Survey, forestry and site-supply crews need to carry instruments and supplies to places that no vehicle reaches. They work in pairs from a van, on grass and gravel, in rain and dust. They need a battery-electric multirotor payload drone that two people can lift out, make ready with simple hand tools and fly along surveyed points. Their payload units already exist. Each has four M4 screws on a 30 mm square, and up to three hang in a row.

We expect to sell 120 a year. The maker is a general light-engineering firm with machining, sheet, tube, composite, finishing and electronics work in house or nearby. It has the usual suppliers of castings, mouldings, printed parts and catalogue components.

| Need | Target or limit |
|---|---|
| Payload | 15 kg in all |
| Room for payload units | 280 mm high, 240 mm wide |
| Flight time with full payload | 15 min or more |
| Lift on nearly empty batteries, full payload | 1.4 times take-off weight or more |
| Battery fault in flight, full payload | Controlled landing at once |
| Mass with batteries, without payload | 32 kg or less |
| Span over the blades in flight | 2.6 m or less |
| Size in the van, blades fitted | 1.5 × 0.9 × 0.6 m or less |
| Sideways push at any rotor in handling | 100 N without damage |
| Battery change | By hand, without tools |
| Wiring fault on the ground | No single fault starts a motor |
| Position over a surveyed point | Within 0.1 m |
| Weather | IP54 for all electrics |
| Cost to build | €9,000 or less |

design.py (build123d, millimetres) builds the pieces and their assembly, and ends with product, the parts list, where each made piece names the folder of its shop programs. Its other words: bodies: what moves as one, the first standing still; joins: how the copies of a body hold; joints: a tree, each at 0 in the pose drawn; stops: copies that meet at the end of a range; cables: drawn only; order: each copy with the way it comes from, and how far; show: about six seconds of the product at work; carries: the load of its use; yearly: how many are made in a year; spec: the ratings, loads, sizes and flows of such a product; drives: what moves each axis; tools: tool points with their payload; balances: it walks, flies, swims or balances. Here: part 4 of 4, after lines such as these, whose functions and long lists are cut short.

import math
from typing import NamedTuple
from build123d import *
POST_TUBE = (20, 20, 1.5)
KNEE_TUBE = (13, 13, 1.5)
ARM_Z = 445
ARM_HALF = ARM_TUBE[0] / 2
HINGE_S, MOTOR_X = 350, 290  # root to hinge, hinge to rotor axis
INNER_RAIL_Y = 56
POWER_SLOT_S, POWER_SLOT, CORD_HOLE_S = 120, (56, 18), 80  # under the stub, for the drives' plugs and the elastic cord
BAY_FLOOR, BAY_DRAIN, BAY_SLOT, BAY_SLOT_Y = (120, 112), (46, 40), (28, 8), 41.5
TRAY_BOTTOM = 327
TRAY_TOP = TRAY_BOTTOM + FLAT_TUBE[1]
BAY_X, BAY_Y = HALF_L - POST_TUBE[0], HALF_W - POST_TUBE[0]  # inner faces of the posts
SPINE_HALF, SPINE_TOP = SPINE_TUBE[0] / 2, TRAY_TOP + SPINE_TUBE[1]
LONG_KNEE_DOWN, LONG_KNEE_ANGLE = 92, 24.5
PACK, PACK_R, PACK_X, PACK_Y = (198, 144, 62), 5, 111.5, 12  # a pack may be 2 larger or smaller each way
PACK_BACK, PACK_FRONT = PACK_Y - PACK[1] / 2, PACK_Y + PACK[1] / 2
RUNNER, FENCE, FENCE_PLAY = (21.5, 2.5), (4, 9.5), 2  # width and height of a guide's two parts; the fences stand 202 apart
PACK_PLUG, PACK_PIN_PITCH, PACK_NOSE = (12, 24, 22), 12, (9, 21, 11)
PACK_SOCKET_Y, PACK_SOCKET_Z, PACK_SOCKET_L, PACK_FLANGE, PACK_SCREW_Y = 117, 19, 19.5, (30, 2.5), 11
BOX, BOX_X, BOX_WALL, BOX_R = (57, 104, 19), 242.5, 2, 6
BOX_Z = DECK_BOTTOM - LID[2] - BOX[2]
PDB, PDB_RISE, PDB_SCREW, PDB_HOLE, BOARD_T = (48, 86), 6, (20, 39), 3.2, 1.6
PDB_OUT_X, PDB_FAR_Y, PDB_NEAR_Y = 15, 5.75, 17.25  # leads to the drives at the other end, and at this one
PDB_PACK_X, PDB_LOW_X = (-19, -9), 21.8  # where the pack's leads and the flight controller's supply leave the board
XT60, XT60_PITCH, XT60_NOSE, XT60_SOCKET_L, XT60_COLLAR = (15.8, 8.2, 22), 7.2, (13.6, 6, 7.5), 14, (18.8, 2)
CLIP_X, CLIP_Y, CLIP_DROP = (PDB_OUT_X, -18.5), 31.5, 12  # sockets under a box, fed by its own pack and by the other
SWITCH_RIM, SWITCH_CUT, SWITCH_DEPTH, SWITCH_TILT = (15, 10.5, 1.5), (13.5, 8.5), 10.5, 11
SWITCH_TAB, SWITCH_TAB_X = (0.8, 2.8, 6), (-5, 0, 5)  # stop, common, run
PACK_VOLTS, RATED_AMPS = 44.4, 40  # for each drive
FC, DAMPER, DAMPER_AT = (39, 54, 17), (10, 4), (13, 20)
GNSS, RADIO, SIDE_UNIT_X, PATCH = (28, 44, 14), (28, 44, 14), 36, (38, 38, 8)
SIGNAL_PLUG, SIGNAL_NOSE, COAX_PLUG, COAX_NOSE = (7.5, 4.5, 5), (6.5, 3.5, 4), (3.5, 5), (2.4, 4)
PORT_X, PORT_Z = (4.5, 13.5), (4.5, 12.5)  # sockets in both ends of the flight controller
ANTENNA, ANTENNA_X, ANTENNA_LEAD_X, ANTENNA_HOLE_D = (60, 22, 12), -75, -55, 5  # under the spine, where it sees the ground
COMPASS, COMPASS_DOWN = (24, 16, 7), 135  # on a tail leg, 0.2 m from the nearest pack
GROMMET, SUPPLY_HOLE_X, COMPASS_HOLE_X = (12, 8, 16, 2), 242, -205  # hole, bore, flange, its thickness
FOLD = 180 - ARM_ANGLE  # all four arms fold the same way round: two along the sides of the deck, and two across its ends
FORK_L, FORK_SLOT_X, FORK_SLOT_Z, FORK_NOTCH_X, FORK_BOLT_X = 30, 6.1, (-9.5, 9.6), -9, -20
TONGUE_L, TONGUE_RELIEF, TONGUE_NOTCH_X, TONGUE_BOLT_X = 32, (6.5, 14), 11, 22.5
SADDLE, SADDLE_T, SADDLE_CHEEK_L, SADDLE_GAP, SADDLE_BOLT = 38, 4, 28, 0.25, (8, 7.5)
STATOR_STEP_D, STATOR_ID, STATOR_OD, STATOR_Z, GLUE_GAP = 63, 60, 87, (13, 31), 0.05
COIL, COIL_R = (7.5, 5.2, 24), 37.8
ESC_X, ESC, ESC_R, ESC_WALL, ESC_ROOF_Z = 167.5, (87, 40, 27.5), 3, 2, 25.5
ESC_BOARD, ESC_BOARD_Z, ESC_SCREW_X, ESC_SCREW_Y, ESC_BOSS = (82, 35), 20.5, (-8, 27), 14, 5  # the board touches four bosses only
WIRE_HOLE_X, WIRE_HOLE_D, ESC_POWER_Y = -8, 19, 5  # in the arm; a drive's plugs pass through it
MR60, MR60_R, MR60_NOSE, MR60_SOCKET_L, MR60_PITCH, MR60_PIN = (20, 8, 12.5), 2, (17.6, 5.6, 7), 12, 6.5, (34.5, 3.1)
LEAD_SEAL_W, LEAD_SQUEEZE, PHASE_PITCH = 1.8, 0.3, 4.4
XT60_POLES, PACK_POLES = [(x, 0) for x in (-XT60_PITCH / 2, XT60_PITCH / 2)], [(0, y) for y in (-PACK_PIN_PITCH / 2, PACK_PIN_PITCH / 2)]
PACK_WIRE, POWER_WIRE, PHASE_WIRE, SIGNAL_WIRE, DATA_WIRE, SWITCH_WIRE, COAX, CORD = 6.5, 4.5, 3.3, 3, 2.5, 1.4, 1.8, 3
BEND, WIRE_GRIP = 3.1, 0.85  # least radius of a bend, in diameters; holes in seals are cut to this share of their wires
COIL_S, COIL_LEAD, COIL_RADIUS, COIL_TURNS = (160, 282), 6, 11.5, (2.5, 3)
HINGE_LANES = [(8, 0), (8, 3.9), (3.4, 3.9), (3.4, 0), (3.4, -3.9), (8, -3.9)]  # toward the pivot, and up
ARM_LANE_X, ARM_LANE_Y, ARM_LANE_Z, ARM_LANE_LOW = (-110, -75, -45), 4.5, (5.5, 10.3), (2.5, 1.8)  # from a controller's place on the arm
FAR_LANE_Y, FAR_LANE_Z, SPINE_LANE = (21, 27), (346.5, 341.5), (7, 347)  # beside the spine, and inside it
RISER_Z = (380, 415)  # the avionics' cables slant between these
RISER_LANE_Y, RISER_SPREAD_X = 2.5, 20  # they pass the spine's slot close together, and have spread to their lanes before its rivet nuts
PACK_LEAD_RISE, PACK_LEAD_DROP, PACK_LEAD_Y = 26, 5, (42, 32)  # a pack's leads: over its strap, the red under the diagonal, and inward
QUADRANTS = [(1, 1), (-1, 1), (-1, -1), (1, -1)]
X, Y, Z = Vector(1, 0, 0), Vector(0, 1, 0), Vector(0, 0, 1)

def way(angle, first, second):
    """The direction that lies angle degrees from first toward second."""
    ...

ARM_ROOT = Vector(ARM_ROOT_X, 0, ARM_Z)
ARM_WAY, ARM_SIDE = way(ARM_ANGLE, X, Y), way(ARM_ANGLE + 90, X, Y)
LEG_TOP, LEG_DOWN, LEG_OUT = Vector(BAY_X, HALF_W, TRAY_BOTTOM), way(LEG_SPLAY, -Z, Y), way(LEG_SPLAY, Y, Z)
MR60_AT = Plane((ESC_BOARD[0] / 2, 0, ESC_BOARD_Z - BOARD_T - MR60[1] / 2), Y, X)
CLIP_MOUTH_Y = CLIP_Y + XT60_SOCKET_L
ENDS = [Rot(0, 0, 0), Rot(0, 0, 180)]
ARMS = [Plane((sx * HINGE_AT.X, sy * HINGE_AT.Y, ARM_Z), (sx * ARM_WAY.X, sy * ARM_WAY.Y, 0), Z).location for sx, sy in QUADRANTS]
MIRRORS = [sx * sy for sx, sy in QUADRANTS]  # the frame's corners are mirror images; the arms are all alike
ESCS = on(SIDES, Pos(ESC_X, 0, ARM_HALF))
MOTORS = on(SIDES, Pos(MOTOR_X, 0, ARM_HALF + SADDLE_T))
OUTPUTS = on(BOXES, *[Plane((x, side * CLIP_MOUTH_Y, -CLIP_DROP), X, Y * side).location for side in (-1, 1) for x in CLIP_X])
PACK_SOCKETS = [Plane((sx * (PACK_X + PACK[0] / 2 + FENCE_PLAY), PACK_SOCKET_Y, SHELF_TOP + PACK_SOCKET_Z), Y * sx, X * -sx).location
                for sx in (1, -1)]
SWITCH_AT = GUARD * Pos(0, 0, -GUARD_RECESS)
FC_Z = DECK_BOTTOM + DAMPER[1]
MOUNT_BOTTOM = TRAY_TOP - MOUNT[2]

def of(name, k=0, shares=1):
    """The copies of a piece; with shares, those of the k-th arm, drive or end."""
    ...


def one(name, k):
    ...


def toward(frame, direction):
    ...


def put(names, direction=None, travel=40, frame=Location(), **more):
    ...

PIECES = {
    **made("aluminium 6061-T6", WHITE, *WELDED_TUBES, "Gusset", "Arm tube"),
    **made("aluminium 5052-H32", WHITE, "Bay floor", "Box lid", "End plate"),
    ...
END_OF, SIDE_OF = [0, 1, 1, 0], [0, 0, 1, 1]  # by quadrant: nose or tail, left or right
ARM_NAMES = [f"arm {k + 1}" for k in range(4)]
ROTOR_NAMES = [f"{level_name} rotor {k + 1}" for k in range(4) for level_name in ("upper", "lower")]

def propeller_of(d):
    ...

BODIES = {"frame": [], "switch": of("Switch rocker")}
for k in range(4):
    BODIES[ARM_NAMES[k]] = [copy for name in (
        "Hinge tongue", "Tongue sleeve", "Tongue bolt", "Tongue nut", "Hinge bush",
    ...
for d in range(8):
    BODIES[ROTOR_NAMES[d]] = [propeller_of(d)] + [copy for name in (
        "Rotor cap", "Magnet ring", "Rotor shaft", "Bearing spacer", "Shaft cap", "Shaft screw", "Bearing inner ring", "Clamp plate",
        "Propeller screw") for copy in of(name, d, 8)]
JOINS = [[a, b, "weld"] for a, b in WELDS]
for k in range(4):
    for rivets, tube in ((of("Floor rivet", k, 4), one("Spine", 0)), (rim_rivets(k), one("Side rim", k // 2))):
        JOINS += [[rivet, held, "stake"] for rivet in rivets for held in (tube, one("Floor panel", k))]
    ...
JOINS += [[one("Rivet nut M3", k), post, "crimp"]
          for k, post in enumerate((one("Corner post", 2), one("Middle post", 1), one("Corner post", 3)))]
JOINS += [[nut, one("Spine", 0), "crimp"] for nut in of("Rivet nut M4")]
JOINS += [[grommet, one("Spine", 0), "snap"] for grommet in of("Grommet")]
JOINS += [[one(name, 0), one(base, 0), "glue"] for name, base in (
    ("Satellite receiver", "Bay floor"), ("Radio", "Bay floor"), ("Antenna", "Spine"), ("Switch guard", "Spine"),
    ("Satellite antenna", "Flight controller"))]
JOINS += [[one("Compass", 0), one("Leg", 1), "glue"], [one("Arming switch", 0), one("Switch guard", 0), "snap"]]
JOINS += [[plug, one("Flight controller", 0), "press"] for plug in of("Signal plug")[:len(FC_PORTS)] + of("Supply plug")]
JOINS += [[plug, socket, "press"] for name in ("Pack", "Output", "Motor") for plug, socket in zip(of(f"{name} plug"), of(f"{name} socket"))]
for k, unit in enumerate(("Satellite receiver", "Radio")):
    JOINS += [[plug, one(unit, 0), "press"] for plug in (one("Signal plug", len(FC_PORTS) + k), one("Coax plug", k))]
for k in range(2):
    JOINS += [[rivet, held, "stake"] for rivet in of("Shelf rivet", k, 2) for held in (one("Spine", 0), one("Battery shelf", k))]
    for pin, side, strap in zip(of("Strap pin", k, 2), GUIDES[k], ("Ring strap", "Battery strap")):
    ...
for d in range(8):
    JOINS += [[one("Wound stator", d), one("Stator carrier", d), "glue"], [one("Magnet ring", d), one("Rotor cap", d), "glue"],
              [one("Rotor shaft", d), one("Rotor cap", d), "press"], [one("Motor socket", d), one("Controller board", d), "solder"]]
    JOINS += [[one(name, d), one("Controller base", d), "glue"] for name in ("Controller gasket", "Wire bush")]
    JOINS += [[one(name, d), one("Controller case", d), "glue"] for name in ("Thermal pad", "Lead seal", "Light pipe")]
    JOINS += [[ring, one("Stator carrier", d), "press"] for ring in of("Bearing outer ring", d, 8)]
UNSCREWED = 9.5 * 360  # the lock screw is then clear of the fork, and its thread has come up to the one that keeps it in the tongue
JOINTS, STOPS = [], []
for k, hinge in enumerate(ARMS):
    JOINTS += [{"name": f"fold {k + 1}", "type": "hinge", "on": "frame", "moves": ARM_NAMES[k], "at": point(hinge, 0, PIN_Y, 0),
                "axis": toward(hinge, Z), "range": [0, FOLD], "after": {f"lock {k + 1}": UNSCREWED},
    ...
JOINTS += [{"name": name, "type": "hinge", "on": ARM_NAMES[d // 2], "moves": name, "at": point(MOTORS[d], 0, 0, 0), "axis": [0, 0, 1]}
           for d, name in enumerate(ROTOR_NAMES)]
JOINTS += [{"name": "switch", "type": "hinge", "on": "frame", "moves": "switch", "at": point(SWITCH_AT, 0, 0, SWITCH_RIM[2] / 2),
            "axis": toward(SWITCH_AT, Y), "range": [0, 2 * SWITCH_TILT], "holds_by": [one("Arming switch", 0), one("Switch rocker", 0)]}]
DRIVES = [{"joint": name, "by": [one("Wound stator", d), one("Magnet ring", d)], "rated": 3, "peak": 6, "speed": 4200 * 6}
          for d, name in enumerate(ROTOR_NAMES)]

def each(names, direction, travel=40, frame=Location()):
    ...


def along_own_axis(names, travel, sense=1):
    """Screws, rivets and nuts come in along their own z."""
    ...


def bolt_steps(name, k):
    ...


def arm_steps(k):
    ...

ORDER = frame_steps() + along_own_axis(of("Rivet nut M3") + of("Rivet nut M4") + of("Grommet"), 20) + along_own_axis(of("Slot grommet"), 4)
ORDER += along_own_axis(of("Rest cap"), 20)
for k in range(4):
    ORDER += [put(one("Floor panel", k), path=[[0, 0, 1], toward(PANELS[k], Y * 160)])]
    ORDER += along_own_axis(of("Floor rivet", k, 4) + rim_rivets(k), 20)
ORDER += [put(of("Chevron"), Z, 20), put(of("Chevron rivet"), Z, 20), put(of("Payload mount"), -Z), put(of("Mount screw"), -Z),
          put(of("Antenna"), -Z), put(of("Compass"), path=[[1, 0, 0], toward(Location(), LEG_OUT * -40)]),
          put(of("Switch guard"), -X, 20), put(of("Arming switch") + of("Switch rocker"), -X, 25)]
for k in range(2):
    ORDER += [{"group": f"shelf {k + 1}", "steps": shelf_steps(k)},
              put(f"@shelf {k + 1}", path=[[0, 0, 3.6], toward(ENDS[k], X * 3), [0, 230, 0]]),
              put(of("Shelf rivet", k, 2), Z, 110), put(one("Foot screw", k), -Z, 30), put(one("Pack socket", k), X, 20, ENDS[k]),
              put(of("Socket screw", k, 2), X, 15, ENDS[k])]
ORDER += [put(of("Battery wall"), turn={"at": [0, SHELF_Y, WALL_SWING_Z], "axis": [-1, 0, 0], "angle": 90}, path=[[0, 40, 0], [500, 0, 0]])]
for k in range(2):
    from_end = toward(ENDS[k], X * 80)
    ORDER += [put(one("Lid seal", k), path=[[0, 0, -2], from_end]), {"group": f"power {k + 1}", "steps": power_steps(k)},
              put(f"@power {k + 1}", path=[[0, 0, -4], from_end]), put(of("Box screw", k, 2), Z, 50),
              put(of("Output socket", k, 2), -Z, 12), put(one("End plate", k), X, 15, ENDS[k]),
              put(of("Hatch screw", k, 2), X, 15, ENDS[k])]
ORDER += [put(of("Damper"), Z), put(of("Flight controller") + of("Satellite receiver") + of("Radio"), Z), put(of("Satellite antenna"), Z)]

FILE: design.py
for k, arm in enumerate(ARMS):
    ORDER += [put(of("Fork sleeve", k, 4), Y, 35, arm), put(one("Stub liner", k), X, 15, arm), put(one("Hinge fork", k), X, 40, arm),
              *bolt_steps("Fork", k), put(one("Lock insert", k), X, 20, arm),
              {"group": ARM_NAMES[k], "steps": arm_steps(k)}, put(f"@{ARM_NAMES[k]}", X, 30, arm), put(one("Pivot pin", k), Z, 45),
              *each([*of("Disc spring", k, 4), one("Pivot screw", k)], -Z, 15), put(one("Lock screw", k), X, 30, arm)]
for k in range(2):  # the drives' plugs come in past the end plate, the inner ones first
    ORDER += [put(one("Output plug", n), path=[toward(OUTPUTS[n], Z * 9), toward(ENDS[k], X * 80)]) for n in range(4 * k, 4 * k + 4)[::-1]]
ORDER += along_own_axis(of("Supply plug") + of("Signal plug")[::-1] + of("Coax plug"), 6)
ORDER += [put(of("Centre cover"), Z, 20), put(of("Cover screw"), Z, 20)]
for d, motor in enumerate(MOTORS):
    ORDER += each([propeller_of(d), one("Clamp plate", d)], Z, 20, motor) + [put(of("Propeller screw", d, 8), Z, 25, motor)]
ORDER += [put(of("Side bar"), -Y, 20), put(of("Bar screw"), -Y, 20)]
# A strap is open while its pack slides in, and is then closed in front of it
ORDER += [put(of("Battery pack"), Y, 230), *along_own_axis(of("Pack plug"), 20)]


def cable(d, finish, *runs):
    """A cable along runs of (body, frame, corners, thickest of its bundle); corners are rounded at a little over three diameters."""
    marks = [(body, (frame * Pos(*corner)).position, BEND * max([d, *bundle])) for body, frame, spots, *bundle in runs for corner in spots]
    ways = [(b[1] - a[1]).normalized() for a, b in zip(marks, marks[1:])]
    through = [(*marks[0][:2], ways[0])]
    for (body, at, radius), before, after in zip(marks[1:], ways, ways[1:]):
        half = math.radians(before.get_angle(after)) / 2
        reach = radius * math.tan(half)
        through.append((body, at - before * reach, before))
        if half > 0.4:
            through.append((body, at + (after - before).normalized() * radius * (1 / math.cos(half) - 1), (before + after).normalized()))
        if half > 0.001:
            through.append((body, at + after * reach, after))
    through.append((*marks[-1][:2], ways[-1]))
    return {"d": d, "finish": finish, "through": [[body, [round(v, 2) for v in at], [round(v, 4) for v in heading]]
                                                  for body, at, heading in through]}


def in_quadrant(k, *spots):
    sx, sy = QUADRANTS[k]
    return "frame", Location(), [(sx * x, sy * y, z) for x, y, z in spots]


def pole(socket, poles, red):
    return (socket * Pos(*poles[not red])).position


def output_pole_x(k, far, red):
    """How far from the middle a pole lies, on the corner's socket that its own end's pack feeds, or on the one that the far pack feeds."""
    return abs(pole(OUTPUTS[4 * END_OF[k] + 2 * (MIRRORS[k] > 0) + far], XT60_POLES, red).X)


def in_stub(s, side, z):
    return tuple(ARM_ROOT + ARM_WAY * s + ARM_SIDE * side + Z * z)


def on_frame(*spots, frame=Location()):
    return "frame", frame, spots


def over_hinge(k, place):
    """A wire's way through the coil and across the hinge, from one of six places round the cord; and the lane in which it arrives."""
    steps = round(len(HINGE_LANES) * COIL_TURNS[SIDE_OF[k]])
    ring = [way(360 / len(HINGE_LANES) * (place + n), X, Y) * COIL_RADIUS for n in range(steps + 1)]
    lead = {0: -COIL_LEAD, steps: COIL_LEAD}
    coil = [in_stub(COIL_S[0] + (COIL_S[1] - COIL_S[0]) * n / steps + lead.get(n, 0), at.X, at.Y) for n, at in enumerate(ring)]
    lane = (place + steps if MIRRORS[k] > 0 else len(HINGE_LANES) // 2 - place - steps) % len(HINGE_LANES)
    side, z = HINGE_LANES[lane]
    return lane, [(*in_quadrant(k, *coil, in_stub(HINGE_S - FORK_L - 2, MIRRORS[k] * side, z)), POWER_WIRE),
                  (ARM_NAMES[k], ARMS[k], [(TONGUE_L + 2, side, z)])]


def power_wire(k, place):
    """From a plug under the power box, up through the stub's slot and along the arm to a controller."""
    lane, runs = over_hinge(k, place)
    ring, (side, z) = way(360 / len(HINGE_LANES) * place, X, Y) * COIL_RADIUS, HINGE_LANES[lane]
    near, red, up = ring.Y < 0, ring.X > 0, 1 if z > 0 else -1
    x, rear, plug_z = output_pole_x(k, not near, red), CLIP_MOUTH_Y + XT60[2], BOX_Z - CLIP_DROP
    drop = [in_stub(POWER_SLOT_S + 12, ring.X, z) for z in (-34, ring.Y)] if near else [in_stub(POWER_SLOT_S - 12, ring.X, ring.Y)]
    high, low, sense = ARM_LANE_Z[red] - ARM_HALF, ARM_LANE_LOW[0] - ARM_HALF, -1 if red else 1
    in_arm = [(ARM_LANE_X[0], up * side, high), (ARM_LANE_X[1], sense * ARM_LANE_Y, high),
              (ARM_LANE_X[2], sense * ARM_LANE_Y, low),
              *[(WIRE_HOLE_X, sense * ESC_POWER_Y, height) for height in (low, ESC_BOARD_Z - BOARD_T)]]
    from_plug = in_quadrant(k, (x, rear, plug_z), (x, rear + (8 if near else 15), plug_z), *drop)
    return cable(POWER_WIRE, RED_WIRE if red else BLACK_WIRE, from_plug, *runs, (ARM_NAMES[k], ESCS[2 * k + (up < 0)], in_arm))


def signal_cable(k, n):
    """From a socket of the flight controller, through the inner rail and the stub to a controller."""
    lane, runs = over_hinge(k, 3 * n)
    y, z, side = INNER_RAIL_Y + (3.5, -2.5)[n], FC_Z + PORT_Z[1], (9, -9)[n]
    to_stub = (PORT_X[n], FC[1] / 2 + SIGNAL_PLUG[2], z), (PORT_X[n], y, z), in_stub((y - side * ARM_SIDE.Y) / ARM_WAY.Y, side, z - ARM_Z)
    low = ARM_LANE_LOW[1] - ARM_HALF
    in_arm = [(ARM_LANE_X[0], 0 if lane else HINGE_LANES[lane][0], low), (ARM_LANE_X[1], 0, low), (WIRE_HOLE_X, 0, low),
              (WIRE_HOLE_X, 0, ESC_BOARD_Z - BOARD_T)]
    return cable(SIGNAL_WIRE, GREY_WIRE, in_quadrant(k, *to_stub), *runs, (ARM_NAMES[k], ESCS[2 * k + (lane > 0)], in_arm))


def phase_lead(d, n):
    rear, z, low, coils = ESC_BOARD[0] / 2 + MR60[2], MR60_AT.origin.Z, SADDLE_T - 1, MOTOR_X - ESC_X - COIL_R + 1
    y = n * PHASE_PITCH
    return cable(PHASE_WIRE, BLACK_WIRE, (ARM_NAMES[d // 2], ESCS[d], [
        (rear, n * MR60_PITCH, z), (rear + 6, n * MR60_PITCH, z), (rear + 14, y, low), (coils, y, low),
        (coils, y, SADDLE_T + (sum(STATOR_Z) - COIL[2]) / 2)]))


def arm_cables(k):
    """The cord is knotted under the stub and lashed to the wires at the coil's end; it is fitted 40 % longer than it is free."""
    cord = in_quadrant(k, in_stub(CORD_HOLE_S, 0, -ARM_HALF), in_stub(CORD_HOLE_S, 0, 0), in_stub(COIL_S[1], 0, 0))
    return [*[power_wire(k, place) for place in (1, 2, 4, 5)], signal_cable(k, 0), signal_cable(k, 1), cable(CORD, BLACK_WIRE, cord),
            *[phase_lead(d, n) for d in (2 * k, 2 * k + 1) for n in (-1, 0, 1)]]


BOARD_UNDER = BOX_Z + PDB_RISE


def output_leads(k):
    """From the power board of this corner's end to the socket under it, and along the spine to the socket at the other end."""
    lane, z, cables = FAR_LANE_Y[END_OF[k]], BOX_Z - CLIP_DROP, []
    for red, lane_z, finish in zip((True, False), FAR_LANE_Z, (RED_WIRE, BLACK_WIRE)):
        x, far = output_pole_x(k, False, red), -output_pole_x(k ^ 1, True, red)
        near_way = (x, PDB_NEAR_Y, BOARD_UNDER), (x, PDB_NEAR_Y, z), (x, CLIP_Y, z)
        down = (x, PDB_FAR_Y, BOARD_UNDER), (x, PDB_FAR_Y, z - 15), (x - 12, lane, lane_z + 19), (x - 20, lane, lane_z)
        up = (far, lane, lane_z), (far, PDB_NEAR_Y, z - 20), (far, PDB_NEAR_Y, z), (far, CLIP_Y, z)
        cables += [cable(POWER_WIRE, finish, in_quadrant(k, *spots)) for spots in (near_way, down + up)]
    return cables


def pack_leads(k):
    """From the front of a pack to its plug, and from the socket to the power board."""
    mouth, bend, cables = PACK_X + PACK[0] / 2 + FENCE_PLAY, BEND * PACK_WIRE, []
    rear, lane, y = mouth - PACK_PLUG[2], BAY_X - PACK_WIRE / 2 - 1, PACK_SOCKET_Y
    for pad, red, meets, finish in zip(PDB_PACK_X, (False, True), PACK_LEAD_Y, (BLACK_WIRE, RED_WIRE)):
        x, z, back = BOX_X + pad, pole(PACK_SOCKETS[k], PACK_POLES, red).Z, mouth + PACK_SOCKET_L
        high, low = z + PACK_LEAD_RISE, z - PACK_LEAD_DROP * red
        to_plug = (PACK_X, PACK_FRONT, high), (PACK_X, y, high), (PACK_X + 1.5 * bend, y, high), (rear - bend / 2, y, z), (rear, y, z)
        to_board = [(back, y, z), (back + 1.2 * bend, y, z), (lane, y - 2 * bend, low), (lane, meets, low), (x, 0, low),
                    (x, 0, BOARD_UNDER)]
        cables += [cable(PACK_WIRE, finish, in_quadrant(k, *spots)) for spots in (to_plug, to_board)]
    return cables


def down_to_spine(x, side, lane_z, end):
    """From a lower socket of the flight controller, through the floor of the bay and between the packs, into a lane toward one end."""
    z, slot, riser = FC_Z + PORT_Z[0], side * BAY_SLOT_Y, side * RISER_LANE_Y
    return [(x, side * (FC[1] / 2 + SIGNAL_PLUG[2]), z), (x, slot, z), (x, slot, RISER_Z[1]), (x, riser, RISER_Z[0]), (x, riser, lane_z),
            (end * RISER_SPREAD_X, side * SPINE_LANE[0], lane_z)]


def avionics_cables(k):
    """From a power board to the flight controller, and from there to the receiver or the radio."""
    (lane, z), x, port_z, hole = SPINE_LANE, BOX_X + PDB_LOW_X, FC_Z + PORT_Z[0], SUPPLY_HOLE_X
    supply = on_frame(*down_to_spine(PORT_X[0], 1, z, 1), (hole - 30, lane, z), (hole - 15, 0, z), (hole, 0, z), (hole, 0, z + 19),
                      (x, 0, z + 40), (x, 0, BOARD_UNDER), frame=ENDS[k])
    data = on_frame((PORT_X[1], FC[1] / 2 + SIGNAL_PLUG[2], port_z), (PORT_X[1], BAY_SLOT_Y, port_z), (SIDE_UNIT_X, BAY_SLOT_Y, port_z),
                    (SIDE_UNIT_X, GNSS[1] / 2 + SIGNAL_PLUG[2], port_z), frame=ENDS[k])
    return [cable(SIGNAL_WIRE, GREY_WIRE, supply), cable(DATA_WIRE, GREY_WIRE, data)]


def switch_lead(n):
    """The three leads run side by side, under the tail's supply cable."""
    shift, low = (X + Y + Z) * (1 - n) * SWITCH_WIRE, SPINE_LANE[1] - SIGNAL_WIRE - SWITCH_WIRE
    tab = (SWITCH_AT * Pos(SWITCH_TAB_X[n], 0, -SWITCH_DEPTH - SWITCH_TAB[2])).position
    spots = [*down_to_spine(PORT_X[0], -1, low, -1), (tab.X + 22, -SPINE_LANE[0], low)]
    return cable(SWITCH_WIRE, RED_WIRE, on_frame(*[tuple(Vector(spot) + shift) for spot in spots], tuple(tab + X * 4), tuple(tab)))


def compass_cable():
    """Out through the underside of the spine, along the tail's cross rim and down the leg."""
    (lane, z), hole, face = SPINE_LANE, COMPASS_HOLE_X, -BAY_X + COMPASS[2] / 2
    under, middle, beside = TRAY_BOTTOM - DATA_WIRE, POST_TUBE[0] / 2, KNEE_TUBE[0] + 4
    stations = (12, beside), (LONG_KNEE_DOWN + 3, beside), (LONG_KNEE_DOWN + 20, middle), (COMPASS_DOWN - COMPASS[0] / 2, middle)
    leg = [LEG_TOP + LEG_DOWN * down - LEG_OUT * inward for down, inward in stations]
    spots = [*down_to_spine(-PORT_X[0], 1, z, -1), (hole + 26, lane, z), (hole + 13, 0, z), (hole, 0, z), (hole, 0, under),
             (face, 40, under)]
    return cable(DATA_WIRE, GREY_WIRE, on_frame(*spots, *[(face, at.Y, at.Z) for at in leg]))


def antenna_leads():
    """From under the tray, through the spine and the floor of the bay to the radio; and from the patch to the receiver."""
    x, y, z, low, top = -2 * PORT_X[0], GNSS[1] / 2 + COAX_PLUG[1], FC_Z + PORT_Z[0], SPINE_TOP - 7, FC_Z + FC[2] + PATCH[2] / 2
    radio = on_frame((ANTENNA_LEAD_X, 0, TRAY_TOP), (ANTENNA_LEAD_X, 0, low), (0, 0, low), (0, 0, RISER_Z[0] + 5),
                     (x, BAY_SLOT_Y, RISER_Z[1] + 5), (x, BAY_SLOT_Y, z - 6), (-SIDE_UNIT_X, BAY_SLOT_Y, z), (-SIDE_UNIT_X, y, z))
    patch = on_frame((PATCH[0] / 2, 0, top), *[(SIDE_UNIT_X, *spot) for spot in ((0, top), (-BAY_SLOT_Y, top), (-BAY_SLOT_Y, z), (-y, z))])
    return [cable(COAX, BLACK_WIRE, run) for run in (radio, patch)]


# Rails
#   44.4 V (50.4 full), twice: two 12S 22 Ah packs that are never joined. Each feeds one power board through its own protection board, an
#       anti-spark plug and 8 AWG leads; 65 A in a loaded hover, up to 225 A at full thrust, 270 A for moments.
#   44.4 V to each of the eight controllers: its own 80 A fuse, XT60 plug and pair of 12 AWG wires; 16 A in hover, 58 A at full speed,
#       67 A at the limit that the controllers keep.
#       The nose pack feeds the upper drives of arms 1 and 3 and the lower ones of arms 2 and 4, the tail pack the others. If a pack or a
#       board fails, a four-rotor craft is left, with up to 460 N for an immediate landing at 422.
#   5 V, 3 A: a fused converter on each power board, through a four-core cable that also carries pack current and voltage. Either one runs
#       the flight controller (3 W), the satellite receiver (1 W), the radio (3 W) and the compass, through a 3 A plug that fits no
#       signal socket.
#   12 V, 0.3 A and 3.3 V, 0.04 A: two step-down converters on each controller, for its gate drivers and its processor.
# Loads and inputs
#   Motor: the bridge of its controller board (80 V, 100 A transistors), through an MR60 plug and three 14 AWG phase leads. It has no brake
#       or encoder: the controller senses the rotor's angle from the back voltage, and brakes it electrically.
#   Controller: throttle, telemetry, run line and their return, through a four-core cable from the flight controller. All three pass
#       optocouplers, so that no motor current can take this way.
#   Satellite receiver, radio and compass: a port of the flight controller each, through a data cable with their 5 V. The antennas of
#       receiver and radio have coaxial leads.
#   Arming switch, the stop button of all eight drives: a changeover with three leads to the flight controller, which feeds it 5 V, limited
#       to 0.1 A. At run it feeds the run line, which the motor sockets share (30 mA); at stop, the flight controller's stop input.
#       First channel: without the run line no controller has its 12 V, so that no transistor can conduct and no processor can start.
#       A timer on each controller's board holds the 12 V back until the run line has been live for 30 s. A second without the flight
#       controller's signal drops them again, and a latch keeps them off until the run line has been dead. Both draw on the pack directly.
#       Second channel: the flight controller gives throttle only after it has seen the run line live and the stop input dead for 30 s.
#       So a broken lead, an open contact, a loose plug or a short between two leads starts no motor. Nor does it stop one in flight: a
#       controller holds its own 12 V while it has throttle, and the flight controller, which then finds both lines alike, warns and lands.
#       Only the switch thrown (run dead and stop live), the radio's stop command or, on the ground, a lost radio link cuts the throttle,
#       and the signal with it. Running rotors are stopped by radio
#       before anyone goes near; the packs' plugs are pulled for work on the blades.
# The two ends of a stub's slack, and the leads under the shelves, are held by cable ties; all run in braided sleeves
RED_WIRE, BLACK_WIRE, GREY_WIRE = "#b01818 rubber", "black rubber", "#707070 rubber"
CABLES = [*[wire for k in range(4) for wire in arm_cables(k) + output_leads(k)],
          *[wire for k in range(2) for wire in pack_leads(k) + avionics_cables(k)],
          *[switch_lead(n) for n in range(len(SWITCH_TAB_X))], compass_cable(), *antenna_leads()]

# All upper rotors turn clockwise and all lower ones against them; the steeper lower blades take the same torque within a tenth
SPIN = {name: (-1, 1)[d % 2] for d, name in enumerate(ROTOR_NAMES)}
LOCKS, FOLDS = [f"lock {k + 1}" for k in range(4)], [f"fold {k + 1}" for k in range(4)]
# Each propeller lies along its own arm while that folds. For transport the crew ties the blades to the arm, as on any such craft
FLOWN = 1800
PAYLOAD_KG = 15

product = {
    "name": "Coaxial eight-rotor payload drone",
    "yearly": 120,
    "pieces": PIECES,
    "bodies": BODIES,
    "joins": JOINS,
    "joints": JOINTS,
    "stops": STOPS,
    "drives": DRIVES,
    "tools": [{"on": one("Payload mount", 1), "at": [0, 0, MOUNT_BOTTOM], "payload_kg": PAYLOAD_KG}],
    "carries": [{"on": of("Payload mount"), "newtons": 10 * PAYLOAD_KG}],
    "balances": True,
    "cables": CABLES,
    "order": ORDER,
    "show": [{"move": {"switch": 2 * SWITCH_TILT}, "seconds": 0.2},
             {"move": {name: FLOWN * sense for name, sense in SPIN.items()}, "seconds": 3, "steady": True},
             {"move": {"switch": 0} | {name: UNSCREWED for name in LOCKS}, "seconds": 0.5},
             {"move": {name: FOLD for name in FOLDS}, "seconds": 1.3}, {"move": {name: 0 for name in FOLDS}, "seconds": 1.3},
             {"move": {name: 0 for name in LOCKS}, "seconds": 0.4}],
    "spec": {"grams": 28000, "volts": PACK_VOLTS, "ip": 54},
}
